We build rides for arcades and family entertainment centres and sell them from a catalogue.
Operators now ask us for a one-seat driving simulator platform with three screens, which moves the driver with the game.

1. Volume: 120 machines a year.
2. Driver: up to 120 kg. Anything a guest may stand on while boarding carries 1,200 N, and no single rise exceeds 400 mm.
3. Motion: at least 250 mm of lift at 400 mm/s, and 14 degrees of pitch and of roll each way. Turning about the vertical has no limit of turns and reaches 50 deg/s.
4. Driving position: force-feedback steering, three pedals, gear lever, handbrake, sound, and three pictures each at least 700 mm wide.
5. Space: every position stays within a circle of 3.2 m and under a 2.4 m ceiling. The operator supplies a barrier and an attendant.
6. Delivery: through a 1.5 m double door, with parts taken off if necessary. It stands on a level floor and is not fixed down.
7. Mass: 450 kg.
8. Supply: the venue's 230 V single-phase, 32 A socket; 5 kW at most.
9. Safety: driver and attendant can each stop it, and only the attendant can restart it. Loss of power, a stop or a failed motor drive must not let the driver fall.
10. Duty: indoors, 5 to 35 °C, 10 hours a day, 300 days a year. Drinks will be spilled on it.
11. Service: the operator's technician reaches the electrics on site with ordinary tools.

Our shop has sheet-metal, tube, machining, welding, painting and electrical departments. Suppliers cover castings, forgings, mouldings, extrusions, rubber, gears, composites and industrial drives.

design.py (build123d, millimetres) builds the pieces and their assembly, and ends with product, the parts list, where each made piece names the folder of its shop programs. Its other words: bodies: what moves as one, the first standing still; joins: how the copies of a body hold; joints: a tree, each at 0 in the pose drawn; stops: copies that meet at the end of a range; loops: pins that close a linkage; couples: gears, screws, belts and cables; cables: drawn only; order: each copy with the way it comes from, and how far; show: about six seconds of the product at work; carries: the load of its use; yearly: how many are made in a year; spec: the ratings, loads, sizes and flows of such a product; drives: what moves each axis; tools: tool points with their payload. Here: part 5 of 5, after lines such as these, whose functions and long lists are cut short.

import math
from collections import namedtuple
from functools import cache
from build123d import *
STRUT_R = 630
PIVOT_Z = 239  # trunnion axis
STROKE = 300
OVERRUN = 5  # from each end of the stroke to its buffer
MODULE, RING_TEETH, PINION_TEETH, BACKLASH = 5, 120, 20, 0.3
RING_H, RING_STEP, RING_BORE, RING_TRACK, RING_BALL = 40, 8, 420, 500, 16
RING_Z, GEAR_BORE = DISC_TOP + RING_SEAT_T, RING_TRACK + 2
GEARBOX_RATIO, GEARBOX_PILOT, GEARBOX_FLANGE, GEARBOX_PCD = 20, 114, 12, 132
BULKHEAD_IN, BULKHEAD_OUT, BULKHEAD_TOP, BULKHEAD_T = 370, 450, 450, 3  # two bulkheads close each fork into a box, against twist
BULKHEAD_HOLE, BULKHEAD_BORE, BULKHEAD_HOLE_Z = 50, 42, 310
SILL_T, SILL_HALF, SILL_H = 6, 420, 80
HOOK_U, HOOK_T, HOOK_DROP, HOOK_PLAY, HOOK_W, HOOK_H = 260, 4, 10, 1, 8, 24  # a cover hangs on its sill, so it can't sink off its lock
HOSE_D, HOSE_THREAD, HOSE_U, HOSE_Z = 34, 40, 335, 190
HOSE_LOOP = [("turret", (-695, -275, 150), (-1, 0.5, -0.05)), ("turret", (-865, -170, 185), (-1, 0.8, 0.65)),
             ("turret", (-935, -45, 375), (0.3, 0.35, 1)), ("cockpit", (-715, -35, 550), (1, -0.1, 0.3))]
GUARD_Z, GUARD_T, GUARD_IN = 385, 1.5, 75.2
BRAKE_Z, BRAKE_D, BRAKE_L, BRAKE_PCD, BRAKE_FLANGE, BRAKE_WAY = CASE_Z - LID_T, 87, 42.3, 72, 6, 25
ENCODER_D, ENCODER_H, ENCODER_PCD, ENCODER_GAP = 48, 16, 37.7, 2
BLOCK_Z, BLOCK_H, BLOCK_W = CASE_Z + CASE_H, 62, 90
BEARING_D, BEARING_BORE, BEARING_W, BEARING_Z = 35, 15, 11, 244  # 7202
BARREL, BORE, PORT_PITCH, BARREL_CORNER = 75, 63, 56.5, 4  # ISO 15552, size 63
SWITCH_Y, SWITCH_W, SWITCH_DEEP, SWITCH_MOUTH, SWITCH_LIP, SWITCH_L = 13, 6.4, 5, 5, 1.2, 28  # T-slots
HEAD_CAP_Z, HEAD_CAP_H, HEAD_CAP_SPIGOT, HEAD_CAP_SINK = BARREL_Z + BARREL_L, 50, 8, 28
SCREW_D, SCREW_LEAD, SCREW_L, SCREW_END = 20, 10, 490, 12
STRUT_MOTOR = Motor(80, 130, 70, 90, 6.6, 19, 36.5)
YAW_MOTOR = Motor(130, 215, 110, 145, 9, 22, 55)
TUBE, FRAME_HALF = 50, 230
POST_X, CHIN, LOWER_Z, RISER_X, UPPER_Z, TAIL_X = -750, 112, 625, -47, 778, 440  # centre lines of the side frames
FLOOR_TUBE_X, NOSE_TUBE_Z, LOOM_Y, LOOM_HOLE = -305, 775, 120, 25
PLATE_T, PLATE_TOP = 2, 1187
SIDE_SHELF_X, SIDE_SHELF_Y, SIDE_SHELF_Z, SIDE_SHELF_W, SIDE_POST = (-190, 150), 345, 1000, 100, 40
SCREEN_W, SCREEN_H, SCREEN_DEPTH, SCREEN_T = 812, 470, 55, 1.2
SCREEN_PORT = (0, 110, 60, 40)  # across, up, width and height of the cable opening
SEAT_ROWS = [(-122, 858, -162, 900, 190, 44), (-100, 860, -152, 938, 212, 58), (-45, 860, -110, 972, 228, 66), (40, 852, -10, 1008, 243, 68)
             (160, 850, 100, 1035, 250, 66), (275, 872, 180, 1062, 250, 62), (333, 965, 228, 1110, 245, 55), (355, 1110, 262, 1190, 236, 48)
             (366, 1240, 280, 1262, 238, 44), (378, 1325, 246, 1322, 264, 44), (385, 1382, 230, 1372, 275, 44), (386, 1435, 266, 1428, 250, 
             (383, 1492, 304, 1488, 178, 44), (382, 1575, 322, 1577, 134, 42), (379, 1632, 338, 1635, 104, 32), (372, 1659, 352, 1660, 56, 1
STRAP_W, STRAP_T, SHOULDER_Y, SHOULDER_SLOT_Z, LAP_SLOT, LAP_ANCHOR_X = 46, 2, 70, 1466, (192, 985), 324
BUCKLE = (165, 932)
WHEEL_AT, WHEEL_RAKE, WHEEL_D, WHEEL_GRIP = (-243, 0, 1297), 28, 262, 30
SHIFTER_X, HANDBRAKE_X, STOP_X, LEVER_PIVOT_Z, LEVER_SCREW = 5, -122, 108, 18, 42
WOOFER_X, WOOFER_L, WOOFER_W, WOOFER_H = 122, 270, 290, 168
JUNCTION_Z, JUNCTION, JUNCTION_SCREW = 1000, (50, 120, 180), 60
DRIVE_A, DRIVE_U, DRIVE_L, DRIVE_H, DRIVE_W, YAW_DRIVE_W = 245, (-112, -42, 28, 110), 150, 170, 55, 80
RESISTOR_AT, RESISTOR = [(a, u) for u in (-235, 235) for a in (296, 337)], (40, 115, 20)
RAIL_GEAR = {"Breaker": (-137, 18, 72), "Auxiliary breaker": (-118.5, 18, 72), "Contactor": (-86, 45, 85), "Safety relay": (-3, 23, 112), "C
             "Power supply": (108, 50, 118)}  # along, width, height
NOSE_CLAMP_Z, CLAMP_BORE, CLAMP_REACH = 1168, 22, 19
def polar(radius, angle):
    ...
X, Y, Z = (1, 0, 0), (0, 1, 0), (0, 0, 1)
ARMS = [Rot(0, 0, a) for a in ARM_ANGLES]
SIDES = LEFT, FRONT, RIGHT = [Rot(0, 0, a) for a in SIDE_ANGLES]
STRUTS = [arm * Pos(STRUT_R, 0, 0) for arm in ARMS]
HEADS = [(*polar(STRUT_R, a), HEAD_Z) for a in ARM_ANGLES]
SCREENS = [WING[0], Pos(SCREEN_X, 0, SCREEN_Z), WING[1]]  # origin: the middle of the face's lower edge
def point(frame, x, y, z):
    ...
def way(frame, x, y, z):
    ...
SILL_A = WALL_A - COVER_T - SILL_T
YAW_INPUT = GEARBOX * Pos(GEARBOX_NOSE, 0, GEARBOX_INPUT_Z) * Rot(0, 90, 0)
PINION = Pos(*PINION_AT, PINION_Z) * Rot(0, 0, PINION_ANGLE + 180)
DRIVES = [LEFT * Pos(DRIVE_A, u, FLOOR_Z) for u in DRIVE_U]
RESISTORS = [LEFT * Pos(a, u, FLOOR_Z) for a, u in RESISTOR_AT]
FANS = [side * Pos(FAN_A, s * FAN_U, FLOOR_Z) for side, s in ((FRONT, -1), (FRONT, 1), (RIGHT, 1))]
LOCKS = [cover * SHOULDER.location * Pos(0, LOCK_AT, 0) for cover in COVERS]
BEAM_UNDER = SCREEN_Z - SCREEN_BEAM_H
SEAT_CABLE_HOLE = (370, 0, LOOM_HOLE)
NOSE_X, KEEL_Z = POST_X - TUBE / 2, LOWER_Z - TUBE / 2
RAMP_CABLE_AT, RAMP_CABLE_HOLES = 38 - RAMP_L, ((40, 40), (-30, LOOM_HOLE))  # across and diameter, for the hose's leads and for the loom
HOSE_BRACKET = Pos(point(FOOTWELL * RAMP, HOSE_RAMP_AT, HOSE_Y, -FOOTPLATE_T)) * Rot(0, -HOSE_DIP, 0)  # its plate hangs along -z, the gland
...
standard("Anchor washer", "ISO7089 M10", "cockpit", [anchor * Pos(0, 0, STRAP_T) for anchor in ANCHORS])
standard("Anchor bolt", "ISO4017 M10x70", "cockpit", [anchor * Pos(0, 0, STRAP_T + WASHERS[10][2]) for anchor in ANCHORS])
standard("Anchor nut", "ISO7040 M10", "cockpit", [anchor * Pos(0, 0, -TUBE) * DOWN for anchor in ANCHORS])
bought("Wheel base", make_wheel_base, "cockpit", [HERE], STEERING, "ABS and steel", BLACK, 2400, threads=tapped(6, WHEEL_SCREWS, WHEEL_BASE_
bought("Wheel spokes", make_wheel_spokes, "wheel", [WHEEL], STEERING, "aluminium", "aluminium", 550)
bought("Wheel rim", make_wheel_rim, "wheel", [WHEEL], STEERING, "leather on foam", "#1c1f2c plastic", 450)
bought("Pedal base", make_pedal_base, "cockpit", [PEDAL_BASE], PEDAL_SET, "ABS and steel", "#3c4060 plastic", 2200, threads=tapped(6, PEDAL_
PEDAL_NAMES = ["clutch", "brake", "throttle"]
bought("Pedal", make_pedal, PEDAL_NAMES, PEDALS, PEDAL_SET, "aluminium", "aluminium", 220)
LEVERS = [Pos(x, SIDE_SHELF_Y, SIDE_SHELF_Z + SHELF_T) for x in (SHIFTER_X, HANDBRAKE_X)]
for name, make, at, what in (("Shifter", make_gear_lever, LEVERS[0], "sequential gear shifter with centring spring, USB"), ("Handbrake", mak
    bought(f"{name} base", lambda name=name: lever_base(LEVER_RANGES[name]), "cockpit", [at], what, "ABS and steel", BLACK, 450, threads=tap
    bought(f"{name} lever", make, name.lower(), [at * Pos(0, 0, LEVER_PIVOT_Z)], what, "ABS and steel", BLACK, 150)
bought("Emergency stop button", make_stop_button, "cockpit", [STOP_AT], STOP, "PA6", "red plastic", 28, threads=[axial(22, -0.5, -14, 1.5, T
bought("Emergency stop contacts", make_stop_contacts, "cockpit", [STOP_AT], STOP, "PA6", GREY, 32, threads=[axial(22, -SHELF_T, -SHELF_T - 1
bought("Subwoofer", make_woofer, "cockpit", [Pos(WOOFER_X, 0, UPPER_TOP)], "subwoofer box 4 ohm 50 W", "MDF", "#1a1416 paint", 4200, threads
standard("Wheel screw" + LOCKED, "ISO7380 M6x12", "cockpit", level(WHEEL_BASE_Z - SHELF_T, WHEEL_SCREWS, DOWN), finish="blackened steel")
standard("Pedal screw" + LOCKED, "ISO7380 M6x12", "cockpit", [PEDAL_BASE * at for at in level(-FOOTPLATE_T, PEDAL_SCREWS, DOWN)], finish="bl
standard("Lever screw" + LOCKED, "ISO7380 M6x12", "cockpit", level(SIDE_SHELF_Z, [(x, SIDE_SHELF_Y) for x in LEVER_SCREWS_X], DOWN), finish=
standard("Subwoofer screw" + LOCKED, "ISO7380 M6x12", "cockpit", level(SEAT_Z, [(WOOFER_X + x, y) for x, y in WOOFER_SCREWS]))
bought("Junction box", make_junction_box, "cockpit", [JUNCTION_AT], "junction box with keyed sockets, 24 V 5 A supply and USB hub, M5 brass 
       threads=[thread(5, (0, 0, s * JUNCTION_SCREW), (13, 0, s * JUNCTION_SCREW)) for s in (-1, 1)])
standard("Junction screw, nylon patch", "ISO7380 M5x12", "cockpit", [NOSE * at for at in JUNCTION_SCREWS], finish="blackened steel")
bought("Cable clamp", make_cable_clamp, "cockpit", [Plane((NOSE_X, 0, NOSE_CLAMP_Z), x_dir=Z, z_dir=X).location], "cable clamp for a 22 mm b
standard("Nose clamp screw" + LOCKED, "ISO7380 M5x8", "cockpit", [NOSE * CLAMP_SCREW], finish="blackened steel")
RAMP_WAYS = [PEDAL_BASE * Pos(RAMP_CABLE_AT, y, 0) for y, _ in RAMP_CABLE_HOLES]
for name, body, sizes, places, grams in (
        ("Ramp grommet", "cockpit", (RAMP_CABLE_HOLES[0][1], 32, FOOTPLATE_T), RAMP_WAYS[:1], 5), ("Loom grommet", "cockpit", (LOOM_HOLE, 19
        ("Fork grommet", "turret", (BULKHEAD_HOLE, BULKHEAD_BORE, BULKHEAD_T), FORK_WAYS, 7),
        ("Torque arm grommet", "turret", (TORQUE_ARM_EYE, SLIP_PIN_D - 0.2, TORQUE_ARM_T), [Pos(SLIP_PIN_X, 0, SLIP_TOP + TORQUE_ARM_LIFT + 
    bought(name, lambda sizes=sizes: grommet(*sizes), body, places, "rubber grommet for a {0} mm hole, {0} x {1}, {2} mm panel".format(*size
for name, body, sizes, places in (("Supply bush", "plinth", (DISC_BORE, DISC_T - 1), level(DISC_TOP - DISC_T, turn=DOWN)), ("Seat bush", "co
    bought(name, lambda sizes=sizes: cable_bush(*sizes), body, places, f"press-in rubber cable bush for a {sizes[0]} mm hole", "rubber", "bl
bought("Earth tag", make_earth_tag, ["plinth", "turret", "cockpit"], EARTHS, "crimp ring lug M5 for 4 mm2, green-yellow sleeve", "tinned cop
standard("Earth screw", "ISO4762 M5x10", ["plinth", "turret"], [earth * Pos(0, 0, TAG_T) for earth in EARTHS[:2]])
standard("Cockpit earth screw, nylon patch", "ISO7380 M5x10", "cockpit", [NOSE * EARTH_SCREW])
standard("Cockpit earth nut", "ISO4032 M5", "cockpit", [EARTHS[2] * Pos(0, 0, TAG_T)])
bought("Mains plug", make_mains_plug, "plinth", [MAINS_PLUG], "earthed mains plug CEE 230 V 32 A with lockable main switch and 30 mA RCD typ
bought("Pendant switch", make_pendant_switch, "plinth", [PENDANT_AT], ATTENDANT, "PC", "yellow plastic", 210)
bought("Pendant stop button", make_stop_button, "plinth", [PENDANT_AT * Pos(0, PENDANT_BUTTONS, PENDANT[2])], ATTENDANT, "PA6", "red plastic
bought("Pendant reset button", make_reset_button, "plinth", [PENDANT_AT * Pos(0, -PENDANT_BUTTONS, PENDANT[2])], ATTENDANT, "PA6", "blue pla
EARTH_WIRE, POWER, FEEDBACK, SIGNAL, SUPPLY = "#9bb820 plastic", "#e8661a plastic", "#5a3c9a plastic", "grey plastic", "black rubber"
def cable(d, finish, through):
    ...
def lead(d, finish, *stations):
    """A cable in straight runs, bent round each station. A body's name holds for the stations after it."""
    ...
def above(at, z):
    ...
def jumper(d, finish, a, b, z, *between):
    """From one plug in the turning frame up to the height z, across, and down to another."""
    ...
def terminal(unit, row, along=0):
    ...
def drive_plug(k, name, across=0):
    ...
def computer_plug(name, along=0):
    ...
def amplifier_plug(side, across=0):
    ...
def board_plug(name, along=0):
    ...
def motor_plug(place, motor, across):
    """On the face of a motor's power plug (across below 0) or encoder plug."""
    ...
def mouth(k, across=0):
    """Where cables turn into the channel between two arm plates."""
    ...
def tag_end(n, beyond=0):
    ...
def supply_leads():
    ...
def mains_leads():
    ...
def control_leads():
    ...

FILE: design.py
def strut_leads(k):
    """Motor, both encoders, limit switches and brake of one strut, through the grommets of its fork."""
    strut, over, turn = STRUTS[k], 388, BULKHEAD_OUT + 16 - STRUT_R

    def in_fork(y, z, start, height, *by):
        """From a plug up to a height, across to the channel and down to its lane in the grommets."""
        lane = point(ARMS[k], BULKHEAD_IN - 35, y, BULKHEAD_HOLE_Z + z)
        return ["turret", start, *[above(at, height) for at in (start, *by)], lane, BARRELS[k]]

    def from_drive(y, z, plug, across):
        return in_fork(y, z, drive_plug(k, plug, across), over, point(LEFT, 130, DRIVE_U[k] / 2 + across, 0), mouth(k, y))

    rise = BLOCK_Z + STRUT_MOTOR.length - MOTOR_PLUG_BACK - BULKHEAD_HOLE_Z
    leads = [lead(8, POWER, *from_drive(-9, rise, "motor", 0), motor_plug(strut * MOTOR, STRUT_MOTOR, -9)),
             lead(6, FEEDBACK, *from_drive(11, rise, "encoder", -7), motor_plug(strut * MOTOR, STRUT_MOTOR, 11))]
    for n, switch in enumerate(SWITCHES):
        x, y, z, lane = switch.position.X - SWITCH_DEEP / 2, switch.position.Y, GUARD_Z - 20, (6 * n - 2, 10)
        end = [(x, y, z), (x, y, switch.position.Z - SWITCH_L / 2)] if n else [(-BARREL / 2, y, z)]
        way_up = [(turn, lane[0], BULKHEAD_HOLE_Z + lane[1]), (turn, y, z), *end]
        leads.append(lead(4, SIGNAL, *from_drive(*lane, "control", 4 + 7 * n), *[point(strut, *at) for at in way_up]))
    down = lambda y, z: [point(strut, turn + 2, y, height) for height in (BULKHEAD_HOLE_Z - 4, z)]
    reader, coil = ENCODER_Z - ENCODER_H / 2, BRAKE_Z - 25
    leads.append(lead(4, FEEDBACK, *from_drive(4, -4, "encoder", 7), *down(4, coil - 7), point(strut, -60, 4, reader), point(strut, -ENCODER_D / 2, 4, reader)))
    plug = board_plug(f"brake {k + 1}")  # the channel that this strut's own drive switches
    start = in_fork(-2, -4, plug, BULKHEAD_HOLE_Z - 4) if k == 1 else in_fork(-2, -4, plug, 345, mouth(1, 33), mouth(k, -2))  # the board lies in the right fork
    return [*leads, lead(4, SUPPLY, *start, *down(-2, coil), point(strut, -BRAKE_D / 2, -2, coil))]


def motor_leads():
    """The leads of the four motors and of their braking resistors, which pass inboard of the drip tray."""
    leads = [each for k in range(len(STRUTS)) for each in strut_leads(k)]
    for k, (resistor, (a, u)) in enumerate(zip(RESISTORS, RESISTOR_AT)):
        start, drop, end = drive_plug(k, "resistor"), point(LEFT, a - 30, 0.8 * u, 0), point(resistor, 0, 0, RESISTOR[2] + PLUG_H)
        high, low = 360 + 6 * (k in (1, 2)), 230
        leads.append(lead(4, SUPPLY, "turret", start, above(start, high), above(drop, high), above(drop, low), above(end, low), end))
    return [*leads, jumper(9, POWER, drive_plug(3, "motor"), motor_plug(YAW_INPUT, YAW_MOTOR, -20), 392), jumper(6, FEEDBACK, drive_plug(3, "encoder"), motor_plug(YAW_INPUT, YAW_MOTOR, 15), 404),
            jumper(4, SUPPLY, board_plug("brake 4"), motor_plug(YAW_INPUT, YAW_MOTOR, -8), 356, mouth(1, 20))]


HOSE_WAYS = [(8, SUPPLY, -3, -8), (14, SIGNAL, 6, 3), (5, SUPPLY, -7, 7), (5, SIGNAL, -11, 0), (4, SIGNAL, 6, -9)]  # mains; video and USB; loudspeakers; stop button; buckle


def hose_leads():
    """The hose is 1,250 long between its glands, and stays slack at every corner of the stroke. Its leads unplug at the junction box."""
    lower, upper = [lambda out, x=0, y=0, end=end: point(end, x, y, out) for end in HOSE_ENDS]
    into = [Vector(way(end, 0, 0, out)) for end, out in zip(HOSE_ENDS, (1, -1))]
    loop = [(body, at, Vector(along).normalized()) for body, at, along in HOSE_LOOP]
    leads = [cable(HOSE_D, "black rubber", [*[("turret", lower(out), into[0]) for out in (0, 36)], *loop, *[("cockpit", upper(out), into[1]) for out in (36, 0)]])]
    starts = [(terminal("Auxiliary breaker", -1, -5), 380), (computer_plug("video"), 366), (amplifier_plug(1), 350, mouth(2, -25)), (terminal("Safety relay", -1, -7), 386), (terminal("Controller", 1, 14), 392)]
    for (d, finish, y, z), (start, height, *by) in zip(HOSE_WAYS, starts):
        inside = lambda back: point(FRONT, SILL_A + SILL_T - back, HOSE_U + y, HOSE_Z + z)
        drop = inside(68 + z)
        leads.append(lead(d, finish, "turret", start, *[above(at, height) for at in (start, *by, point(FRONT, 215, 200 + y, 0), drop)], drop, inside(0)))
        turn, gap = upper(-52, y, z), point(RAMP_WAYS[0], y, z, 0)
        end = (NOSE_X + JUNCTION[0] / 2 + 1.5 * y, gap[1] + z / 2, JUNCTION_Z - JUNCTION[2] / 2)
        leads.append(lead(d, finish, "cockpit", upper(0, y, z), turn, (turn[0], gap[1], turn[2] - 6), above(gap, gap[2] - 62), above(gap, 815), above(end, end[2] - 28), end))
    return leads


def cockpit_leads():
    top = lambda x, y: (NOSE_X + x, y, JUNCTION_Z + JUNCTION[2] / 2)
    front = lambda y, z: (NOSE_X + JUNCTION[0], y, JUNCTION_Z + z)
    under = (PLATE_TOP + BEAM_UNDER) / 2
    leads = [lead(3, EARTH_WIRE, "cockpit", tag_end(2), tag_end(2, 14), top(4, 46))]
    for k, screen in enumerate(SCREENS):
        for d, finish, y in ((7, SUPPLY, -10), (6, SIGNAL, 10)):
            back = lambda out, z: point(screen, SCREEN_T - SCREEN_DEPTH - 8 - out, SCREEN_PORT[0] + y, z)
            u, v = polar(7.2, (300, 180, 60)[k] - 3 * y)  # its place in the cable clamp
            start, rail = top(CLAMP_REACH + u, v), under + y * 0.6
            across = [] if k == 1 else [(POST_X + 62, (k - 1) * 130, rail), (POST_X + 62, (k - 1) * 290, rail)]
            leads.append(lead(d, finish, "cockpit", start, above(start, rail), *across, above(back(42, 0), rail), back(42, SCREEN_PORT[1]), back(0, SCREEN_PORT[1])))
    leads += [lead(6, SUPPLY, "cockpit", front(0, 70), (-670, 0, 1075), (-640, 0, 1205), (-428, 0, WHEEL_BASE_Z + 10)),
              lead(4, SUPPLY, "cockpit", front(5, -70), (-690, 5, JUNCTION_Z - 70), point(PEDAL_BASE, -350, 5, 24), point(PEDAL_BASE, -320, 5, 24))]
    # The loom to the seat runs under the footplate, through both floor tubes
    shelf = lambda x, y, z: (x, SIDE_SHELF_Y + y, SIDE_SHELF_Z + z)
    to_shelf = lambda x: [(x + 17, LOOM_Y + 48, UPPER_Z - 36), (x + 17, FRAME_HALF + 12, UPPER_Z - 36), (x, SIDE_SHELF_Y - 62, UPPER_Z - 36)]
    to_seat = [(-35, WOOFER_W / 2 + 14, 700), (300, WOOFER_W / 2 + 14, 740), (*SEAT_CABLE_HOLE[:2], 765), (*SEAT_CABLE_HOLE[:2], 830)]
    to_buckle = [(205, FRAME_HALF + 12, 735), (200, 258, 866), (165, 258, LAP_SLOT[1] - 6), (165, 188, LAP_SLOT[1] - 6), (140, 140, 952), (138, 96, BUCKLE[1] + 6)]  # beside the right lap strap
    ends = [[(-40, 100, 700), (WOOFER_X - WOOFER_L / 2, 100, 700)],
            [(-45, LOOM_Y + 10, 700), *to_shelf(-25), shelf(-25, -62, 20), shelf(-25, -35, 20)],
            [(-52, LOOM_Y + 10, 700), *to_shelf(-31), shelf(-31, -62, -60), shelf(HANDBRAKE_X + 30, -62, -20), shelf(HANDBRAKE_X + 30, -62, 20), shelf(HANDBRAKE_X + 30, -35, 20)],
            [(-38, LOOM_Y + 10, 700), *to_shelf(-19), shelf(-19, -62, -90), shelf(STOP_X, 0, -90), shelf(STOP_X, 0, -42)],
            [*to_seat, *[(row[0] + 9, 0, row[1]) for row in (*SEAT_ROWS[6:9], SEAT_ROWS[10])], (SEAT_ROWS[10][0] + 9, 0, SPEAKER_Z - 44)],
            [(-45, WOOFER_W / 2 + 22, 700), (205, WOOFER_W / 2 + 22, 735), *to_buckle]]
    for n, end in enumerate(ends):
        y, z = polar(5, 360 * n / len(ends))
        start, gap = front(RAMP_CABLE_HOLES[1][0] + y, z - 75), point(RAMP_WAYS[1], z, y, 0)
        leads.append(lead(4, SUPPLY, "cockpit", start, above(gap, start[2]), above(gap, 670), (-420, LOOM_Y + y, LOWER_Z + z), (-48 + y, LOOM_Y + y, LOWER_Z + z), *end))
    return leads


CABLES = supply_leads() + mains_leads() + control_leads() + motor_leads() + hose_leads() + cockpit_leads()

# ---------------------------------------------------------------- How it goes together and moves
def copies(name, share=0, shares=1):
    """The names of a piece's copies, or of those that belong to one of several equal shares (one strut, one screen)."""
    name += LOCKED * (name not in PIECES)
    each = len(PIECES[name].places) // shares
    return [f"{name}-{n + 1}" for n in range(share * each, (share + 1) * each)]


def of_strut(name, k):
    return copies(name, k, len(STRUTS))


def put(names, direction, travel):
    return {"put": [names] if isinstance(names, str) else names, "from": list(direction), "travel": travel}


def axis_of(copy, sign=1):
    name, _, number = copy.rpartition("-")
    return [round(sign * v, 6) for v in way(PIECES[name].places[int(number) - 1], *Z)]


def driven_in(names, travel, sign=1):
    """Steps for copies that each come in along their own z."""
    ways = {}
    for copy in names:
        ways.setdefault(tuple(axis_of(copy, sign)), []).append(copy)
    return [put(group, direction, travel) for direction, group in ways.items()]


def one_by_one(names, direction, travel):
    return [put(copy, direction, travel) for copy in names]


def group(name, steps, direction, travel):
    return [{"group": name, "steps": steps}, put("@" + name, direction, travel)]


UP, UNDER, AHEAD, ASIDE = Z, (0, 0, -1), (-1, 0, 0), (0, -1, 0)
COVER_COPIES = ("Left cover-1", "Front cover-1", "Right cover-1")


def strut_steps(k):
    """One strut, built on the bench and lowered between its arm plates."""
    mine = lambda *names: [copy for name in names for copy in of_strut(name, k)]
    out, inward = way(STRUTS[k], *X), way(STRUTS[k], *AHEAD)
    spindle = [{"put": mine("Ball screw", "Ball nut")}, put(mine("Piston"), UP, 450), put(mine("Buffer plate"), UNDER, 200), *driven_in(mine("Nut screw"), 35), put(mine("Guide key"), out, 15), put(mine("Piston magnet"), inward, 15),
               {"put": mine("Guide band"), "in_place": "wound"}, put(mine("Tip bush"), UP, 20), {"put": mine("Tip circlip"), "in_place": "opened"}, put(mine("Rod"), UP, 360),
               put(mine("Stop tube"), UP, 680), put(mine("Upper buffer"), UP, 410)]
    head = [{"put": mine("Head cap")}, put(mine("Rod bush"), UNDER, 45), put(mine("Rod wiper"), UP, 12)]
    motor = [{"put": mine("Strut motor", "Strut motor rotor")}, put(mine("Motor key"), out, 12)]
    belt = [{"put": mine("Screw pulley")}, {"put": mine("Timing belt"), "in_place": "wound"}, put(mine("Motor pulley"), UP, 30)]  # both pulleys go on with the belt round them
    steps = [{"put": mine("Bearing block")}, *[put(list(rings), UP, 35) for rings in zip(mine("Screw bearing outer ring"), mine("Screw bearing inner ring"))],
             put(mine("Bearing cap"), UP, 12), *driven_in(mine("Cap screw"), 25), put(mine("Lower buffer"), UP, 12), *group(f"{NAMES[k]} spindle", spindle, UP, 190),
             put(mine("Bearing lock nut"), UNDER, 120), put(mine("Screw key"), out, 10), put(mine("Barrel"), UP, 790), put(mine("Belt case"), UNDER, 85), *driven_in(mine("Barrel screw"), 140),
             put(mine("Limit switch"), UP, 700), put(mine("Jack nut"), inward, 10), put(mine("Jack bolt"), inward, 35),
             *group(f"{NAMES[k]} head", head, UP, 90), *driven_in(mine("Head cap screw"), 80), put(mine("Rod plug"), UP, 30), put(mine("Socket lock nut"), UP, 40),
             *group(f"{NAMES[k]} motor", motor, UP, 45), put(mine("Motor washer"), UP, 130), *driven_in(mine("Motor screw"), 30), *group(f"{NAMES[k]} belt drive", belt, UNDER, 75),
             put(mine("Motor pulley washer"), UNDER, 20), put(mine("Motor pulley screw"), UNDER, 35), put(mine("Pulley spacer"), UNDER, 45), put(mine("Brake key"), out, 10),
             put(mine("Belt lid"), UNDER, 30), *driven_in(mine("Lid screw"), 18), put(mine("Screw brake", "Screw brake rotor"), UNDER, 30), *driven_in(mine("Brake screw"), 55),
             put(mine("Magnet screw"), UNDER, 35), put(mine("Screw encoder"), UNDER, 10), *driven_in(mine("Encoder screw"), 30), *driven_in(mine("Breather"), 10),
             put(mine("Strut guard"), out, 85), put(mine("Guard back"), UP, 65), *driven_in(mine("Guard screw"), 12)]
    bearings = zip(mine("Trunnion bearing housing"), mine("Trunnion bearing inner ring"))
    corner = [{"put": mine("Corner nose")}, *[put(cheek, way(STRUTS[k], 0, s, 0), 20) for cheek, s in zip(mine("Corner cheek"), (-1, 1))]]
    return [*group(f"{NAMES[k]} strut", steps, UP, 380), *driven_in(mine("Trunnion"), 40), *driven_in(mine("Trunnion screw"), 35),
            *[put(list(unit), axis_of(unit[0]), 42) for unit in bearings], *driven_in(mine("Trunnion bearing washer"), 25), *driven_in(mine("Trunnion bearing bolt"), 30),
            *driven_in(mine("Bearing grub screw"), 12)], group(f"{NAMES[k]} corner", corner, out, 300)


def cover_steps(k, cover):
    """A cover is hooked over its sill. Its cam stands locked, so it goes on from inside, before the deck."""
    mine = lambda name: copies(name, k, len(SIDES))
    inward = way(SIDES[k], *AHEAD)
    steps = [{"put": [cover]}, put(mine("Cover hook"), inward, 20), put(mine("Drip tray"), inward, 40), *driven_in(mine("Cam lock") + mine("Cam lock nut"), 30)]
    steps += driven_in(["Cam lock key-1"], 20) if k == 0 else []
    return [{"group": cover[:-2], "steps": steps}, moved_in("@" + cover[:-2], (0, 0, HOOK_DROP + 2), way(SIDES[k], 150, 0, 0)),
            *driven_in(mine("Cover screw"), 15), moved_in(mine("Cam lock cam"), way(LOCKS[k], 0, 0, -10), (0, 0, -30), way(SIDES[k], -120, 0, 0), (0, 0, 200))]


def frame_steps():
    flank = lambda n, rail: [f"Lower rail-{n}", f"Chin tube-{n}", f"Front post-{n}", f"Riser-{n}", rail, f"Upper slant-{n}", f"Lower slant-{n}", f"Top stay-{n}"]
    left, right = flank(1, "Left seat rail-1"), flank(2, "Right seat rail-1")
    return [{"put": left[:1]}, *one_by_one(left[1:], ASIDE, 60), put(copies("Cross tube") + copies("Floor tube"), Y, 60), *one_by_one(right, Y, 60), put("Tail tube-1", X, 60),
            *driven_in(copies("Anchor sleeve"), 55, -1), put("Footplate-1", UP, 620), put("Hose bracket-1", UNDER, 120),
            put("Seat plate-1", UP, 20), put("Wheel beam-1", UP, 60), put("Head lug-2", Y, 50), put("Head lug-3", ASIDE, 50), put("Wheel shelf-1", UP, 20),
            put(["Left rear arm-1", "Right rear arm-1"], UP, 50), put("Yoke plate-1", UP, 20), put("Head lug-1", UP, 100), put("Side plate-1", ASIDE, 20), put("Side plate-2", Y, 20), put("Nose plate-1", AHEAD, 130),
            put(copies("Beam saddle"), UP, 20), put("Shelf arm-1", Y, 30), put("Shelf post-1", UP, 50), put("Side shelf-1", UP, 20)]


BEAMS = ("Wing screen beam-1", "Centre screen beam-1", "Wing screen beam-2")


def of_beam(name, k):
    """The sleeves or bolts of one screen beam."""
    feet = copies("Beam sleeve")[4 * k:4 * k + 4] if name == "Beam sleeve" else []
    first = sum(map(len, BEAM_BOLTS[:k])) + len(SCREEN_FEET) * bool(feet)
    return feet + copies(name)[first:first + len(BEAM_BOLTS[k])]


def beam_steps(k):
    """A screen beam is welded and coated by itself, and bolted on."""
    steps = [{"put": [BEAMS[k]]}, put(copies("Screen upright", k, 3), UP, 20), put(of_beam("Beam sleeve", k), UP, 25), *driven_in(copies("Upright sleeve", k, 3), 30)]
    screws = driven_in(of_beam("Beam bolt", k), 35)
    if k != 1:
        n = k // 2 + 1
        steps += [*driven_in([f"Beam cap-{n}"], 10), put(f"Brace lug-{n}", UNDER, 20), put(f"{('Left', 'Right')[n - 1]} brace-1", UNDER, 40), *driven_in([f"Brace plate-{n}"], 10, -1)]
        screws.append(moved_in(copies("Brace screw", n - 1, 2), (0, 60 * (1 - k), 0), (100, 0, 0), (0, 0, 500)))
    return [*group(f"beam {k + 1}", steps, UP if k == 1 else (0, k - 1, 0), 160), *screws]


def screen_steps(k):
    face, n = way(SCREENS[k], *X), k + 1
    steps = [{"put": [f"Screen case-{n}"]}]
    for m in (2 * k, 2 * k + 1):
        steps += group(f"mask {m + 1}", [{"put": [f"Screen mask-{m + 1}"]}, *driven_in(copies("Mask nut", m, len(MASKS)), 10)], face, 50)
    steps += [*driven_in(copies("Mask screw", k, 3), 15), put([f"Display-{n}", f"Display panel-{n}"], face, 70)]
    return [*group(f"screen {n}", steps, UP, 480), *driven_in(copies("Screen washer", k, 3), 10), *driven_in(copies("Screen screw, nylon patch", k, 3), 40), *driven_in(copies("Screen foot screw", k, 3), 35)]


def moved_in(names, *moves):
    return {"put": [names] if isinstance(names, str) else names, "path": [list(move) for move in moves]}

def base_steps():
    plinth = [{"put": ["Plinth disc-1"]}, put(copies("Plinth rib") + ["Inlet bracket-1"], UNDER, 20), put("Gear seat-1", UP, 20), put(copies("Foot nut"), UNDER, 15), put(copies("Levelling foot"), UNDER, 30),
              put("Supply bush-1", UNDER, 15), *driven_in(["Supply gland-1", "Stop socket-1", "Supply gland nut-1", "Stop socket nut-1"], 20), *driven_in(["Stop plug-1"], 20)]
    bulkheads, pads = copies("Bulkhead"), copies("Bearing pad")
    frame = [{"put": ["Hub plate-1"]}, put("Race seat-1", UNDER, 20), put(copies("Arm plate"), UP, 30), put(bulkheads[::2], UP, 310), put(bulkheads[1::2], UP, 310),
             *driven_in(pads[::2], 20), *driven_in(pads[1::2], 20, -1), *driven_in(copies("End plate") + copies("Sill") + copies("Front sill"), 20), put(copies("Deck rail"), UP, 40), *[moved_in(flat, (0, 0, -40), way(side, 200, 0, 0)) for flat, side in zip(copies("Rail flat"), SIDES)],
             *driven_in(copies("Step nut"), 10), put("Pinion guard-1", UNDER, 20), put("Gear guard-1", UNDER, 60), put("Home sensor-1", UP, 60), *driven_in(copies("Home sensor nut"), 50),
             *driven_in(copies("Fork grommet") + ["Hose gland-1", "Hose gland nut-1"], 18)]
    arm = [{"put": ["Torque arm-1"]}, put("Torque arm grommet-1", UP, 10)]
    gearbox = [{"put": ["Yaw gearbox-1", "Yaw gearbox output-1", "Yaw gearbox input-1"]}, put("Pinion key-1", way(PINION, *X), 15), put("Yaw pinion-1", UNDER, 45),
               put("Pinion washer-1", UNDER, 12), put(copies("Pinion screw"), UNDER, 35)]
    motor = [{"put": ["Yaw motor-1", "Yaw motor rotor-1"]}, put("Yaw motor key-1", way(YAW_INPUT, *X), 12)]
    return [*group("plinth", plinth, UP, 50), put(["Slewing ring gear-1", "Slewing ring race-1"], UP, 30), *driven_in(copies("Ring screw") + ["Home mark-1"], 65),
            put(["Slip ring stem-1", "Slip ring housing-1"], UP, 70), *driven_in(copies("Slip ring screw"), 22), put("Earth tag-1", UP, 10), put("Earth screw-1", UP, 15),
            *group("turning frame", frame, UP, 80), *driven_in(copies("Hub screw"), 35), *group("torque arm", arm, UP, 20), *driven_in(copies("Torque arm screw"), 18),
            {"group": "yaw gearbox", "steps": gearbox}, moved_in("@yaw gearbox", (0, 0, 70), way(RIGHT, -120, 150, 0), (0, 0, 320)), *driven_in(copies("Gearbox screw"), 25),
            {"group": "yaw motor", "steps": motor}, moved_in("@yaw motor", way(RIGHT, 0, 60, 0), (0, 0, 95), way(RIGHT, -110, 0, 0), (0, 0, 250)),
            moved_in(copies("Yaw motor screw"), way(RIGHT, 0, 240, 0), (0, 0, 300))]


def electrics_steps():
    """Whatever stands under a deck rail is lifted, drawn clear of it and lifted again."""
    screws = copies("Unit screw")
    fans = copies("Fan grille", 0, 2), copies("Fan"), copies("Fan grille", 1, 2)
    resistor_screws = screws[2 * len(DRIVES):2 * (len(DRIVES) + len(RESISTORS))]
    return [put("Earth tag-2", UP, 10), put("Earth screw-2", UP, 15), moved_in(copies("Braking resistor"), (0, 0, 190), way(LEFT, 200, 0, 0)), put(resistor_screws, UP, 18),
            *[moved_in(copy, (0, 0, 100), way(fan, 200, 0, 0)) for layer in fans for copy, fan in zip(layer, FANS)], put(copies("Fan screw"), UP, 55),
            moved_in(["Yaw servo drive-1", *copies("Strut servo drive")], (0, 0, 60), way(LEFT, -80, 0, 0), (0, 0, 260)),
            moved_in("Computer-1", (0, 0, 60), way(FRONT, -90, 0, 0), (0, 0, 260)), put(["Mounting rail-1", "Mains filter-1", "Amplifier-1"], UP, 60),
            put([screw for screw in screws if screw not in resistor_screws] + copies("Rail screw"), UP, 18), put([copy for unit in RAIL_GEAR for copy in copies(unit)], UP, 30),
            put(copies("Standoff"), UP, 12), put("Brake board-1", UP, 30), *driven_in(copies("Board screw"), 10)]


def cockpit_steps():
    """The cockpit is welded, coated and fitted out on trestles."""
    harness = copies("Shoulder strap") + ["Left lap strap-1", "Right lap strap-1"]
    return [*frame_steps(), moved_in("Hose gland-2", way(HOSE_ENDS[1], 0, 0, 18), (-40, 0, -40), (0, 0, -80)), moved_in("Hose gland nut-2", way(HOSE_ENDS[1], 0, 0, -16), way(HOSE_BRACKET, 0, 0, -120)),
            *driven_in(copies("Ramp grommet") + copies("Loom grommet") + copies("Seat bush"), 10),
            put("Junction box-1", X, 110), put("Cable clamp-1", X, 110), *driven_in(copies("Junction screw, nylon patch") + copies("Nose clamp screw") + copies("Cockpit earth screw, nylon patch"), 15),
            put("Earth tag-3", X, 100), put("Cockpit earth nut-1", X, 100),
            put(["Wheel base-1", "Wheel spokes-1", "Wheel rim-1"], X, 60), moved_in(copies("Wheel screw"), (0, 0, -90), (220, 0, 0), (0, 0, 400)),
            moved_in(["Pedal base-1", *copies("Pedal")], (0, 0, 60), (520, 0, 240), (0, 0, 600)), moved_in(copies("Pedal screw"), way(PEDAL_BASE, 0, 0, -15), (0, 0, -250)),
            put(["Shifter base-1", "Shifter lever-1"], UP, 30), put(["Handbrake base-1", "Handbrake lever-1"], UP, 30), *driven_in(copies("Lever screw"), 15),
            put("Emergency stop button-1", UP, 20), put("Emergency stop contacts-1", UNDER, 15), put("Subwoofer-1", UNDER, 60), *driven_in(copies("Subwoofer screw"), 15),
            put(["Seat runners-1", "Seat shell-1", "Seat padding-1", "Seat speaker-1"], UP, 100), *driven_in(copies("Seat screw"), 220),
            {"put": harness, "in_place": "threaded"}, put("Buckle-1", (-1, 0, 1), 300), *driven_in(copies("Anchor washer"), 10), *driven_in(copies("Anchor bolt"), 70),
            *[moved_in(nut, [18 * v for v in axis_of(nut)], (0, 0, -200)) for nut in copies("Anchor nut")],
            *[s for steps in (beam_steps, screen_steps) for k in (1, 0, 2) for s in steps(k)]]


def build_order():
    struts, corners = zip(*[strut_steps(k) for k in range(len(STRUTS))])
    step = [{"put": ["Step tread-1"]}, put(copies("Step bracket"), UNDER, 20)]
    return [*base_steps(), *electrics_steps(), *[s for steps in struts for s in steps],
            *[s for k, cover in enumerate(COVER_COPIES) for s in cover_steps(k, cover)], put("Deck-1", UP, 30), *driven_in(copies("Deck screw"), 15),
            *group("step", step, way(LEFT, *X), 40), *driven_in(copies("Step screw"), 20), *[put([f"Ball socket-{n}", f"Ball stud-{n}"], UP, 30) for n in (1, 2, 3)],
            *group("cockpit", cockpit_steps(), UP, 700), *driven_in(copies("Stud washer"), 40), *driven_in(copies("Stud nut"), 40),
            *[s for steps in corners for s in steps], *driven_in(copies("Nose screw"), 15), put("Mains plug-1", AHEAD, 20),
            put(["Pendant switch-1", "Pendant stop button-1", "Pendant reset button-1"], UP, 20)]


def welds():
    """MIG fillets and butt seams; sheet is stitched, and the step nuts are projection-welded. Both seats of the slewing ring are faced afterwards."""
    pairs = [("Plinth disc-1", copy) for copy in copies("Plinth rib") + ["Inlet bracket-1", "Gear seat-1"]]
    pairs += [("Hub plate-1", copy) for name in ("Race seat", "Arm plate", "Bulkhead", "Sill", "Front sill", "Pinion guard", "Gear guard") for copy in copies(name)]
    pairs += [*zip(copies("Arm plate"), copies("Bearing pad")), *zip(copies("Deck rail"), copies("Rail flat")), ("Gear guard-1", "Pinion guard-1")]
    for k in range(len(ARMS)):
        pairs += [(f"End plate-{k + 1}", plate) for plate in of_strut("Arm plate", k)] + [(f"Corner nose-{k + 1}", cheek) for cheek in of_strut("Corner cheek", k)]
        pairs += [(plate, bulkhead) for plate in of_strut("Arm plate", k) for bulkhead in of_strut("Bulkhead", k)] + [tuple(of_strut("Bulkhead", k))]
    for k, (beam, cover) in enumerate(zip(BEAMS, COVER_COPIES)):
        pairs += [(beam, copy) for copy in copies("Screen upright", k, 3) + of_beam("Beam sleeve", k)] + [(cover, hook) for hook in copies("Cover hook", k, 3)]
    pairs += [(upright, sleeve) for n, upright in enumerate(copies("Screen upright")) for sleeve in copies("Upright sleeve", n, 6)]
    pairs += [(f"Deck rail-{rail}", f"Arm plate-{plate}") for rail, plates in ((1, (1, 6)), (2, (4, 5)), (3, (2, 3))) for plate in plates]
    pairs += [("Step tread-1", bracket) for bracket in copies("Step bracket")] + [("Sill-1", nut) for nut in copies("Step nut")]
    pairs += list(zip(("Left seat rail-1", "Right seat rail-1", "Tail tube-1", "Tail tube-1"), copies("Anchor sleeve")))
    for n, side, lug in ((1, "Left", 3), (2, "Right", 2)):
        post, chin, rail, riser, upper, lower, top, plate, wing, brace_lug = (f"{name}-{n}" for name in (
            "Front post", "Chin tube", "Lower rail", "Riser", "Upper slant", "Lower slant", "Top stay", "Side plate", "Wing screen beam", "Brace lug"))
        seat, arm, stay = f"{side} seat rail-1", f"{side} rear arm-1", f"{side} brace-1"
        pairs += [(post, chin), (chin, rail), (rail, riser), (riser, seat), (seat, "Tail tube-1"), (upper, post), (upper, "Wheel beam-1"), (lower, upper), (lower, rail), (top, post), (top, upper),
                  ("Cross tube-1", post), ("Floor tube-1", rail), ("Floor tube-2", rail), ("Cross tube-2", seat), ("Footplate-1", rail), ("Seat plate-1", seat),
                  (plate, post), (plate, rail), (plate, upper), (plate, lower), (plate, top), ("Nose plate-1", post), ("Nose plate-1", chin), (arm, "Tail tube-1"), (arm, seat), (arm, "Yoke plate-1"),
                  ("Wheel beam-1", f"Head lug-{lug}"), (post, f"Beam saddle-{n}"), (wing, f"Beam cap-{n}"), (wing, brace_lug), (stay, brace_lug), (stay, f"Brace plate-{n}")]
    pairs += [("Yoke plate-1", "Head lug-1"), ("Footplate-1", "Cross tube-1"), ("Footplate-1", "Hose bracket-1"), ("Wheel shelf-1", "Wheel beam-1"), ("Shelf arm-1", "Right seat rail-1"), ("Shelf arm-1", "Shelf post-1"), ("Shelf post-1", "Side shelf-1")]
    return [[a, b, "weld"] for a, b in pairs]


def other_joins():
    joins = [[copy, "Mounting rail-1", "snap"] for unit in RAIL_GEAR for copy in copies(unit)] + [["Supply bush-1", "Plinth disc-1", "press"], ["Seat bush-1", "Seat plate-1", "press"]]
    panels = ["Footplate-1", "Footplate-1", "Floor tube-1", "Floor tube-1", "Floor tube-2", "Floor tube-2"]
    joins += [[copy, panel, "snap"] for copy, panel in zip(copies("Ramp grommet") + copies("Loom grommet"), panels)]
    joins += [[copy, bulkhead, "snap"] for copy, bulkhead in zip(copies("Fork grommet"), copies("Bulkhead"))]
    joins += [["Torque arm grommet-1", "Torque arm-1", "snap"], ["Torque arm grommet-1", "Slip ring housing-1", "press"]]
    joins += [[tray, cover, "glue"] for tray, cover in zip(copies("Drip tray"), COVER_COPIES)]
    joins += [[nut, mask, "press"] for m, mask in enumerate(copies("Screen mask")) for nut in copies("Mask nut", m, len(MASKS))]
    for k in range(len(STRUTS)):
        for inner, outer, how in (("Rod bush", "Head cap", "press"), ("Rod wiper", "Head cap", "press"), ("Piston magnet", "Piston", "glue"), ("Lower buffer", "Bearing cap", "glue"),
                                  ("Upper buffer", "Rod", "press"), ("Limit switch", "Barrel", "clamp")):
            joins += [[copy, of_strut(outer, k)[0], how] for copy in of_strut(inner, k)]
    return joins

def all_bodies():
    bodies = {"plinth": []}
    for name, piece in PIECES.items():
        owners = [piece.body] if isinstance(piece.body, str) else piece.body
        for share, body in enumerate(owners):
            bodies.setdefault(body, []).extend(copies(name, share, len(owners)))
    return bodies


def hinge(name, on, moves, at, axis, span=None, **more):
    return {"name": name, "type": "hinge", "on": on, "moves": moves, "at": list(at), "axis": list(axis), **({"range": span} if span else {}), **more}


STRUT_LEAN, BALL_TILT = [-4, 1.5], 25  # the corners of the stroke ask 3.5 inward and 23; they pitch the cockpit 19 and roll it 16.5
YAW_RATIO = RING_TEETH / PINION_TEETH
JOINTS = [hinge("yaw", "plinth", "turret", (0, 0, RING_Z + RING_H / 2), Z), hinge("yaw pinion", "turret", "yaw pinion", point(PINION, 0, 0, 80), Z),
          hinge("yaw rotor", "turret", "yaw rotor", YAW_INPUT.position, way(YAW_INPUT, *Z))]
COUPLES = [{"follows": "yaw pinion", "drive": "yaw", "ratio": YAW_RATIO, "between": ["Yaw pinion-1", "Slewing ring gear-1"], "planet": True},
           {"follows": "yaw rotor", "drive": "yaw pinion", "ratio": GEARBOX_RATIO, "between": ["Yaw gearbox input-1", "Yaw gearbox output-1"], "unit": True}]
# 4.8 N m x 120 gives over 500 N m; the drive limits it to 400. Each strut: 3.2 N m x 2 pi x 0.85 / 10 mm; the drive limits its peak to 3,800 N.
# A front strut carries 1,150 N with the rider, 68 % of its rating; its brake holds 2,510 N. The brake alone stops it from full speed in 65 mm,
# so the controller tapers the speed over the last 70 mm of the stroke.
DRIVEN = [{"joint": "yaw", "by": ["Yaw motor-1", "Yaw motor rotor-1"], "rated": 400, "peak": 400, "speed": 60, "brake": True},
          {"joint": "steering", "by": ["Wheel base-1", "Wheel spokes-1"], "rated": 3, "peak": 4, "speed": 900, "brake": False}]
STOPS = []
for k, (name, strut) in enumerate(zip(NAMES, STRUTS)):
    n, lift = k + 1, f"{name} strut"
    # A foot has no stop of its own; the cockpit keeps it within its range
    JOINTS += [hinge(f"{name} foot", "turret", BARRELS[k], point(strut, 0, 0, PIVOT_Z), way(strut, *Y), STRUT_LEAN),
               {"name": lift, "type": "slide", "on": BARRELS[k], "moves": RODS[k], "at": list(point(strut, 0, 0, HEAD_CAP_Z)), "axis": list(Z), "range": [-OVERRUN, STROKE + OVERRUN]},
               hinge(SPINDLES[k], BARRELS[k], SPINDLES[k], point(strut, 0, 0, BEARING_Z + BEARING_W), Z), hinge(ROTORS[k], BARRELS[k], ROTORS[k], (strut * MOTOR).position, Z)]
    COUPLES += [{"follows": SPINDLES[k], "drive": lift, "ratio": -360 / SCREW_LEAD, "between": [f"Ball screw-{n}", f"Ball nut-{n}"], "unit": True},
                {"follows": ROTORS[k], "drive": SPINDLES[k], "between": [f"Motor pulley-{n}", f"Screw pulley-{n}"], "belt": f"Timing belt-{n}"}]
    DRIVEN += [{"joint": lift, "by": [f"Strut motor-{n}", f"Strut motor rotor-{n}"], "rated": 1700, "peak": 3800, "speed": 500, "brake": True}]
    STOPS += [{"joint": lift, "at": -OVERRUN, "between": [f"Buffer plate-{n}", f"Lower buffer-{n}"]}, {"joint": lift, "at": STROKE + OVERRUN, "between": [f"Upper buffer-{n}", f"Head cap-{n}"]}]
JOINTS += [{"name": "rear head", "type": "ball", "on": RODS[0], "moves": "cockpit", "at": list(HEADS[0]), "axis": list(X), "range": [-BALL_TILT, BALL_TILT]},
           hinge("steering", "cockpit", "wheel", WHEEL_AT, way(WHEEL, *Z), [-450, 450]),
           *[hinge(name, "cockpit", name, at.position, Y, [-PEDAL_TRAVEL, 0], holds_by=[f"Pedal-{n + 1}", "Pedal base-1"]) for n, (name, at) in enumerate(zip(PEDAL_NAMES, PEDALS))],
           *[hinge(name.lower(), "cockpit", name.lower(), point(at, 0, 0, LEVER_PIVOT_Z), Y, LEVER_RANGES[name], holds_by=[f"{name} lever-1", f"{name} base-1"])
             for name, at in zip(LEVER_RANGES, LEVERS)]]
RIDER_KG, SEAT_POINT = 120, [160, 0, 916]

if __name__ == "__main__":
    assembly = Compound(children=[
        *placed("Plinth disc"),  # Plinth disc
        *placed("Gear seat"),  # Gear seat
        *placed("Plinth rib"),  # Plinth rib
        *placed("Inlet bracket"),  # Inlet bracket
        *placed("Levelling foot"),  # Levelling foot
        *placed("Foot nut"),  # Foot nut
        *placed("Supply gland"),  # Supply gland
        *placed("Supply gland nut"),  # Supply gland nut
        *placed("Stop socket"),  # Stop socket
        *placed("Stop socket nut"),  # Stop socket nut
        *placed("Stop plug"),  # Stop plug
        *placed("Slewing ring gear"),  # Slewing ring gear
        *placed("Slewing ring race"),  # Slewing ring race
        *placed("Ring screw, thread lock"),  # Ring screw, thread lock
        *placed("Home mark"),  # Home mark
        *placed("Slip ring stem"),  # Slip ring stem
        *placed("Slip ring housing"),  # Slip ring housing
        *placed("Slip ring screw"),  # Slip ring screw
        *placed("Hub plate"),  # Hub plate
        *placed("Race seat"),  # Race seat
        *placed("Arm plate"),  # Arm plate
        *placed("Bearing pad"),  # Bearing pad
        *placed("Bulkhead"),  # Bulkhead
        *placed("End plate"),  # End plate
        *placed("Sill"),  # Sill
        *placed("Front sill"),  # Front sill
        *placed("Deck rail"),  # Deck rail
        *placed("Rail flat"),  # Rail flat
        *placed("Pinion guard"),  # Pinion guard
        *placed("Gear guard"),  # Gear guard
        *placed("Hub screw, thread lock"),  # Hub screw, thread lock
        *placed("Torque arm"),  # Torque arm
        *placed("Torque arm screw, thread lock"),  # Torque arm screw, thread lock
        *placed("Home sensor"),  # Home sensor
        *placed("Home sensor nut"),  # Home sensor nut
        *placed("Yaw gearbox"),  # Yaw gearbox
        *placed("Yaw gearbox output"),  # Yaw gearbox output
        *placed("Yaw gearbox input"),  # Yaw gearbox input
        *placed("Yaw pinion"),  # Yaw pinion
        *placed("Pinion key"),  # Pinion key
        *placed("Pinion washer"),  # Pinion washer
        *placed("Pinion screw, thread lock"),  # Pinion screw, thread lock
        *placed("Gearbox screw"),  # Gearbox screw
        *placed("Yaw motor"),  # Yaw motor
        *placed("Yaw motor rotor"),  # Yaw motor rotor
        *placed("Yaw motor key"),  # Yaw motor key
        *placed("Yaw motor screw"),  # Yaw motor screw
        *placed("Strut servo drive"),  # Strut servo drive
        *placed("Yaw servo drive"),  # Yaw servo drive
        *placed("Braking resistor"),  # Braking resistor
        *placed("Computer"),  # Computer
        *placed("Mains filter"),  # Mains filter
        *placed("Amplifier"),  # Amplifier
        *placed("Unit screw, thread lock"),  # Unit screw, thread lock
        *placed("Mounting rail"),  # Mounting rail
        *placed("Rail screw, thread lock"),  # Rail screw, thread lock
        *placed("Breaker"),  # Breaker
        *placed("Auxiliary breaker"),  # Auxiliary breaker
        *placed("Contactor"),  # Contactor
        *placed("Safety relay"),  # Safety relay
        *placed("Controller"),  # Controller
        *placed("Power supply"),  # Power supply
        *placed("Standoff"),  # Standoff
        *placed("Brake board"),  # Brake board
        *placed("Board screw, thread lock"),  # Board screw, thread lock
        *placed("Fan"),  # Fan
        *placed("Fan grille"),  # Fan grille
        *placed("Fan screw, thread lock"),  # Fan screw, thread lock
        *placed("Corner cheek"),  # Corner cheek
        *placed("Corner nose"),  # Corner nose
        *placed("Nose screw, thread lock"),  # Nose screw, thread lock
        *placed("Deck"),  # Deck
        *placed("Deck screw, thread lock"),  # Deck screw, thread lock
        *placed("Left cover"),  # Left cover
        *placed("Front cover"),  # Front cover
        *placed("Right cover"),  # Right cover
        *placed("Cover hook"),  # Cover hook
        *placed("Drip tray"),  # Drip tray
        *placed("Cover screw, thread lock"),  # Cover screw, thread lock
        *placed("Cam lock"),  # Cam lock
        *placed("Cam lock nut"),  # Cam lock nut
        *placed("Cam lock cam"),  # Cam lock cam
        *placed("Cam lock key"),  # Cam lock key
        *placed("Step bracket"),  # Step bracket
        *placed("Step tread"),  # Step tread
        *placed("Step nut"),  # Step nut
        *placed("Step screw, thread lock"),  # Step screw, thread lock
        *placed("Hose gland"),  # Hose gland
        *placed("Hose gland nut"),  # Hose gland nut
        *placed("Belt case"),  # Belt case
        *placed("Belt lid"),  # Belt lid
        *placed("Lid screw, thread lock"),  # Lid screw, thread lock
        *placed("Bearing block"),  # Bearing block
        *placed("Bearing cap"),  # Bearing cap
        *placed("Cap screw, thread lock"),  # Cap screw, thread lock
        *placed("Screw bearing outer ring"),  # Screw bearing outer ring
        *placed("Screw bearing inner ring"),  # Screw bearing inner ring
        *placed("Bearing lock nut"),  # Bearing lock nut
        *placed("Ball screw"),  # Ball screw
        *placed("Ball nut"),  # Ball nut
        *placed("Buffer plate"),  # Buffer plate
        *placed("Nut screw, thread lock"),  # Nut screw, thread lock
        *placed("Tip bush"),  # Tip bush
        *placed("Tip circlip"),  # Tip circlip
        *placed("Piston"),  # Piston
        *placed("Guide band"),  # Guide band
        *placed("Guide key"),  # Guide key
        *placed("Piston magnet"),  # Piston magnet
        *placed("Rod"),  # Rod
        *placed("Rod plug"),  # Rod plug
        *placed("Stop tube"),  # Stop tube
        *placed("Upper buffer"),  # Upper buffer
        *placed("Lower buffer"),  # Lower buffer
        *placed("Barrel"),  # Barrel
        *placed("Breather"),  # Breather
        *placed("Barrel screw"),  # Barrel screw
        *placed("Head cap"),  # Head cap
        *placed("Rod bush"),  # Rod bush
        *placed("Rod wiper"),  # Rod wiper
        *placed("Head cap screw"),  # Head cap screw
        *placed("Strut motor"),  # Strut motor
        *placed("Strut motor rotor"),  # Strut motor rotor
        *placed("Motor washer"),  # Motor washer
        *placed("Motor screw, thread lock"),  # Motor screw, thread lock
        *placed("Jack bolt"),  # Jack bolt
        *placed("Jack nut"),  # Jack nut
        *placed("Motor pulley"),  # Motor pulley
        *placed("Motor key"),  # Motor key
        *placed("Screw pulley"),  # Screw pulley
        *placed("Screw key"),  # Screw key
        *placed("Motor pulley washer"),  # Motor pulley washer

        *placed("Motor pulley screw, thread lock"),  # Motor pulley screw, thread lock
        *placed("Timing belt"),  # Timing belt
        *placed("Pulley spacer"),  # Pulley spacer
        *placed("Brake key"),  # Brake key
        *placed("Screw brake"),  # Screw brake
        *placed("Screw brake rotor"),  # Screw brake rotor
        *placed("Brake screw, thread lock"),  # Brake screw, thread lock
        *placed("Magnet screw, thread lock"),  # Magnet screw, thread lock
        *placed("Screw encoder"),  # Screw encoder
        *placed("Encoder screw, thread lock"),  # Encoder screw, thread lock
        *placed("Limit switch"),  # Limit switch
        *placed("Strut guard"),  # Strut guard
        *placed("Guard back"),  # Guard back
        *placed("Guard screw, thread lock"),  # Guard screw, thread lock
        *placed("Trunnion"),  # Trunnion
        *placed("Trunnion screw, thread lock"),  # Trunnion screw, thread lock
        *placed("Trunnion bearing housing"),  # Trunnion bearing housing
        *placed("Trunnion bearing inner ring"),  # Trunnion bearing inner ring
        *placed("Bearing grub screw, thread lock"),  # Bearing grub screw, thread lock
        *placed("Trunnion bearing washer"),  # Trunnion bearing washer
        *placed("Trunnion bearing bolt, thread lock"),  # Trunnion bearing bolt, thread lock
        *placed("Socket lock nut"),  # Socket lock nut
        *placed("Ball socket"),  # Ball socket
        *placed("Ball stud"),  # Ball stud
        *placed("Stud washer"),  # Stud washer
        *placed("Stud nut"),  # Stud nut
        *placed("Front post"),  # Front post
        *placed("Chin tube"),  # Chin tube
        *placed("Lower rail"),  # Lower rail
        *placed("Riser"),  # Riser
        *placed("Left seat rail"),  # Left seat rail
        *placed("Right seat rail"),  # Right seat rail
        *placed("Tail tube"),  # Tail tube
        *placed("Upper slant"),  # Upper slant
        *placed("Lower slant"),  # Lower slant
        *placed("Top stay"),  # Top stay
        *placed("Wheel beam"),  # Wheel beam
        *placed("Left rear arm"),  # Left rear arm
        *placed("Right rear arm"),  # Right rear arm
        *placed("Centre screen beam"),  # Centre screen beam
        *placed("Left brace"),  # Left brace
        *placed("Right brace"),  # Right brace
        *placed("Shelf arm"),  # Shelf arm
        *placed("Shelf post"),  # Shelf post
        *placed("Cross tube"),  # Cross tube
        *placed("Floor tube"),  # Floor tube
        *placed("Wing screen beam"),  # Wing screen beam
        *placed("Beam cap"),  # Beam cap
        *placed("Brace lug"),  # Brace lug
        *placed("Beam saddle"),  # Beam saddle
        *placed("Brace plate"),  # Brace plate
        *placed("Brace screw, thread lock"),  # Brace screw, thread lock
        *placed("Beam bolt, thread lock"),  # Beam bolt, thread lock
        *placed("Screen upright"),  # Screen upright
        *placed("Upright sleeve"),  # Upright sleeve
        *placed("Beam sleeve"),  # Beam sleeve
        *placed("Head lug"),  # Head lug
        *placed("Yoke plate"),  # Yoke plate
        *placed("Side plate"),  # Side plate
        *placed("Nose plate"),  # Nose plate
        *placed("Footplate"),  # Footplate
        *placed("Hose bracket"),  # Hose bracket
        *placed("Seat plate"),  # Seat plate
        *placed("Wheel shelf"),  # Wheel shelf
        *placed("Side shelf"),  # Side shelf
        *placed("Screen case"),  # Screen case
        *placed("Display"),  # Display
        *placed("Display panel"),  # Display panel
        *placed("Screen mask"),  # Screen mask
        *placed("Mask nut"),  # Mask nut
        *placed("Mask screw, thread lock"),  # Mask screw, thread lock
        *placed("Screen washer"),  # Screen washer
        *placed("Screen screw, nylon patch"),  # Screen screw, nylon patch
        *placed("Screen foot screw, thread lock"),  # Screen foot screw, thread lock
        *placed("Seat shell"),  # Seat shell
        *placed("Seat padding"),  # Seat padding
        *placed("Seat runners"),  # Seat runners
        *placed("Seat speaker"),  # Seat speaker
        *placed("Seat screw, thread lock"),  # Seat screw, thread lock
        *placed("Shoulder strap"),  # Shoulder strap
        *placed("Left lap strap"),  # Left lap strap
        *placed("Right lap strap"),  # Right lap strap
        *placed("Buckle"),  # Buckle
        *placed("Anchor sleeve"),  # Anchor sleeve
        *placed("Anchor washer"),  # Anchor washer
        *placed("Anchor bolt"),  # Anchor bolt
        *placed("Anchor nut"),  # Anchor nut
        *placed("Wheel base"),  # Wheel base
        *placed("Wheel spokes"),  # Wheel spokes
        *placed("Wheel rim"),  # Wheel rim
        *placed("Pedal base"),  # Pedal base
        *placed("Pedal"),  # Pedal
        *placed("Shifter base"),  # Shifter base
        *placed("Shifter lever"),  # Shifter lever
        *placed("Handbrake base"),  # Handbrake base
        *placed("Handbrake lever"),  # Handbrake lever
        *placed("Emergency stop button"),  # Emergency stop button
        *placed("Emergency stop contacts"),  # Emergency stop contacts
        *placed("Subwoofer"),  # Subwoofer
        *placed("Wheel screw, thread lock"),  # Wheel screw, thread lock
        *placed("Pedal screw, thread lock"),  # Pedal screw, thread lock
        *placed("Lever screw, thread lock"),  # Lever screw, thread lock
        *placed("Subwoofer screw, thread lock"),  # Subwoofer screw, thread lock
        *placed("Junction box"),  # Junction box
        *placed("Junction screw, nylon patch"),  # Junction screw, nylon patch
        *placed("Cable clamp"),  # Cable clamp
        *placed("Nose clamp screw, thread lock"),  # Nose clamp screw, thread lock
        *placed("Ramp grommet"),  # Ramp grommet
        *placed("Loom grommet"),  # Loom grommet
        *placed("Fork grommet"),  # Fork grommet
        *placed("Torque arm grommet"),  # Torque arm grommet
        *placed("Supply bush"),  # Supply bush
        *placed("Seat bush"),  # Seat bush
        *placed("Earth tag"),  # Earth tag
        *placed("Earth screw"),  # Earth screw
        *placed("Cockpit earth screw, nylon patch"),  # Cockpit earth screw, nylon patch
        *placed("Cockpit earth nut"),  # Cockpit earth nut
        *placed("Mains plug"),  # Mains plug
        *placed("Pendant switch"),  # Pendant switch
        *placed("Pendant stop button"),  # Pendant stop button
        *placed("Pendant reset button"),  # Pendant reset button
    ])

product = {
    "name": "Three-screen driving motion simulator",
    "yearly": 120,
    "pieces": {name: piece.entry for name, piece in PIECES.items()},
    "bodies": all_bodies(),
    "joins": welds() + other_joins(),
    "joints": JOINTS,
    "stops": STOPS,
    "loops": [{"between": [RODS[k], "cockpit"], "type": "ball", "at": list(HEADS[k]), "axis": list(Y)} for k in (1, 2)],
    "couples": COUPLES,
    "drives": DRIVEN,
    "tools": [{"on": "Seat padding-1", "at": SEAT_POINT, "payload_kg": RIDER_KG}],
    "carries": [{"on": ["Seat shell-1"], "newtons": 10 * RIDER_KG}],
    # Rails
    #   230 V 32 A: plug with main switch and RCD, supply lead 3 x 4 mm2, slip ring (40 A rings), mains filter (36 A), two breakers. The hardest play draws 22 A.
    #   Breaker C10, 4.9 A: the computer (2.2 A), the 24 V supply (1.2 A) and, through the hose, the junction box with three monitors and the wheel's own 24 V 5 A supply (1.5 A).
    #   Breaker C25: two contactors in series (32 A), one lead of 2.5 mm2 to each of the four drives. Lifting at full speed (1.95 kW) while turning at full torque (0.5 kW)
    #     is 17 A at a power factor of 0.62; all drives at their peak would be 51 A, so the controller caps them at 3.4 kW together, or 24 A.
    #   24 V 20 A: rail power supply to the controller (0.4 A), safety relay and contactor coils (0.6 A), amplifier (4 A), three fans (1 A).
    #   24 V for the brakes, 3.3 A: through the safety relay's third contact to the brake board.
    #   Earth: the supply lead's third core, to a screw each on plinth, hub plate and cockpit; the struts through their motors' leads; covers and deck through bare screw seats.
    # Motors and brakes
    #   Three strut motors (6.5 A, 15 A at the drive's limit): a 1 kW drive each; orange lead 4 x 1 mm2, violet encoder lead, a braking resistor.
    #     The brake on each screw takes 0.83 A from the brake board: rear on output 1, right on 2, left on 3, as their drives are on inputs 1 to 3. Each plug is keyed to its socket.
    #   Yaw motor (9 A, 27 A peak): the 1.5 kW drive; orange lead 4 x 1.5 mm2, violet encoder lead, a braking resistor; brake 0.8 A from output 4.
    #   Each drive's brake output switches its own channel of the board, a lead each, so a drive that trips sets its brake.
    #   Wheel motor and its encoder: the driver in the wheel base; one lead from the junction box with 24 V and USB.
    # Inputs
    #   Each strut's drive: two limit switches, and the screw's encoder, a lead each. If screw and motor differ by a tenth of a turn, the belt has failed and the drive trips.
    #   Controller: the home sensor; the safety relay's signal; the buckle switch, which enables motion, by the junction box and a lead of its own in the hose
    #     (opened in play, it parks the cockpit); a control lead to each drive; Ethernet to the computer.
    #   Computer: video and USB through the hose to the junction box, and on to monitors, wheel, pedals, shifter and handbrake; sound to the amplifier,
    #     and from it through the hose to subwoofer and headrest speaker.
    #   Safety relay: the cockpit's stop button (through the hose) and, through the plinth's socket and the slip ring, the attendant's and the gate switch, all in series, two channels. Each drops
    #     both contactors, the brakes' supply and the drives' safe torque off. Only the pendant's reset button closes it again, if both contactors have opened.
    "cables": CABLES,
    "order": build_order(),
    "show": [{"move": {"rear strut": 150, "right strut": 150, "left strut": 150}, "seconds": 1},
             {"move": {"rear strut": 30, "right strut": 240, "left strut": 240, "throttle": -PEDAL_TRAVEL, "shifter": LEVER_TRAVEL}, "seconds": 1},
             {"move": {"rear strut": 150, "right strut": 270, "left strut": 40, "yaw": 60, "steering": 120, "shifter": 0}, "seconds": 1.5},
             {"move": {"right strut": 40, "left strut": 270, "yaw": -30, "steering": -120}, "seconds": 1.8},
             {"move": {"rear strut": 280, "right strut": 70, "left strut": 70, "yaw": 0, "steering": 0, "throttle": 0, "brake": -PEDAL_TRAVEL}, "seconds": 1},
             {"move": {"rear strut": 0, "right strut": 0, "left strut": 0, "brake": 0}, "seconds": 1}],
    "spec": {"grams": 450000, "volts": 230, "watts": 5000, "loads": [{"on": "Step tread-1", "newtons": 10 * RIDER_KG}, {"on": "Deck-1", "newtons": 10 * RIDER_KG}]},
}
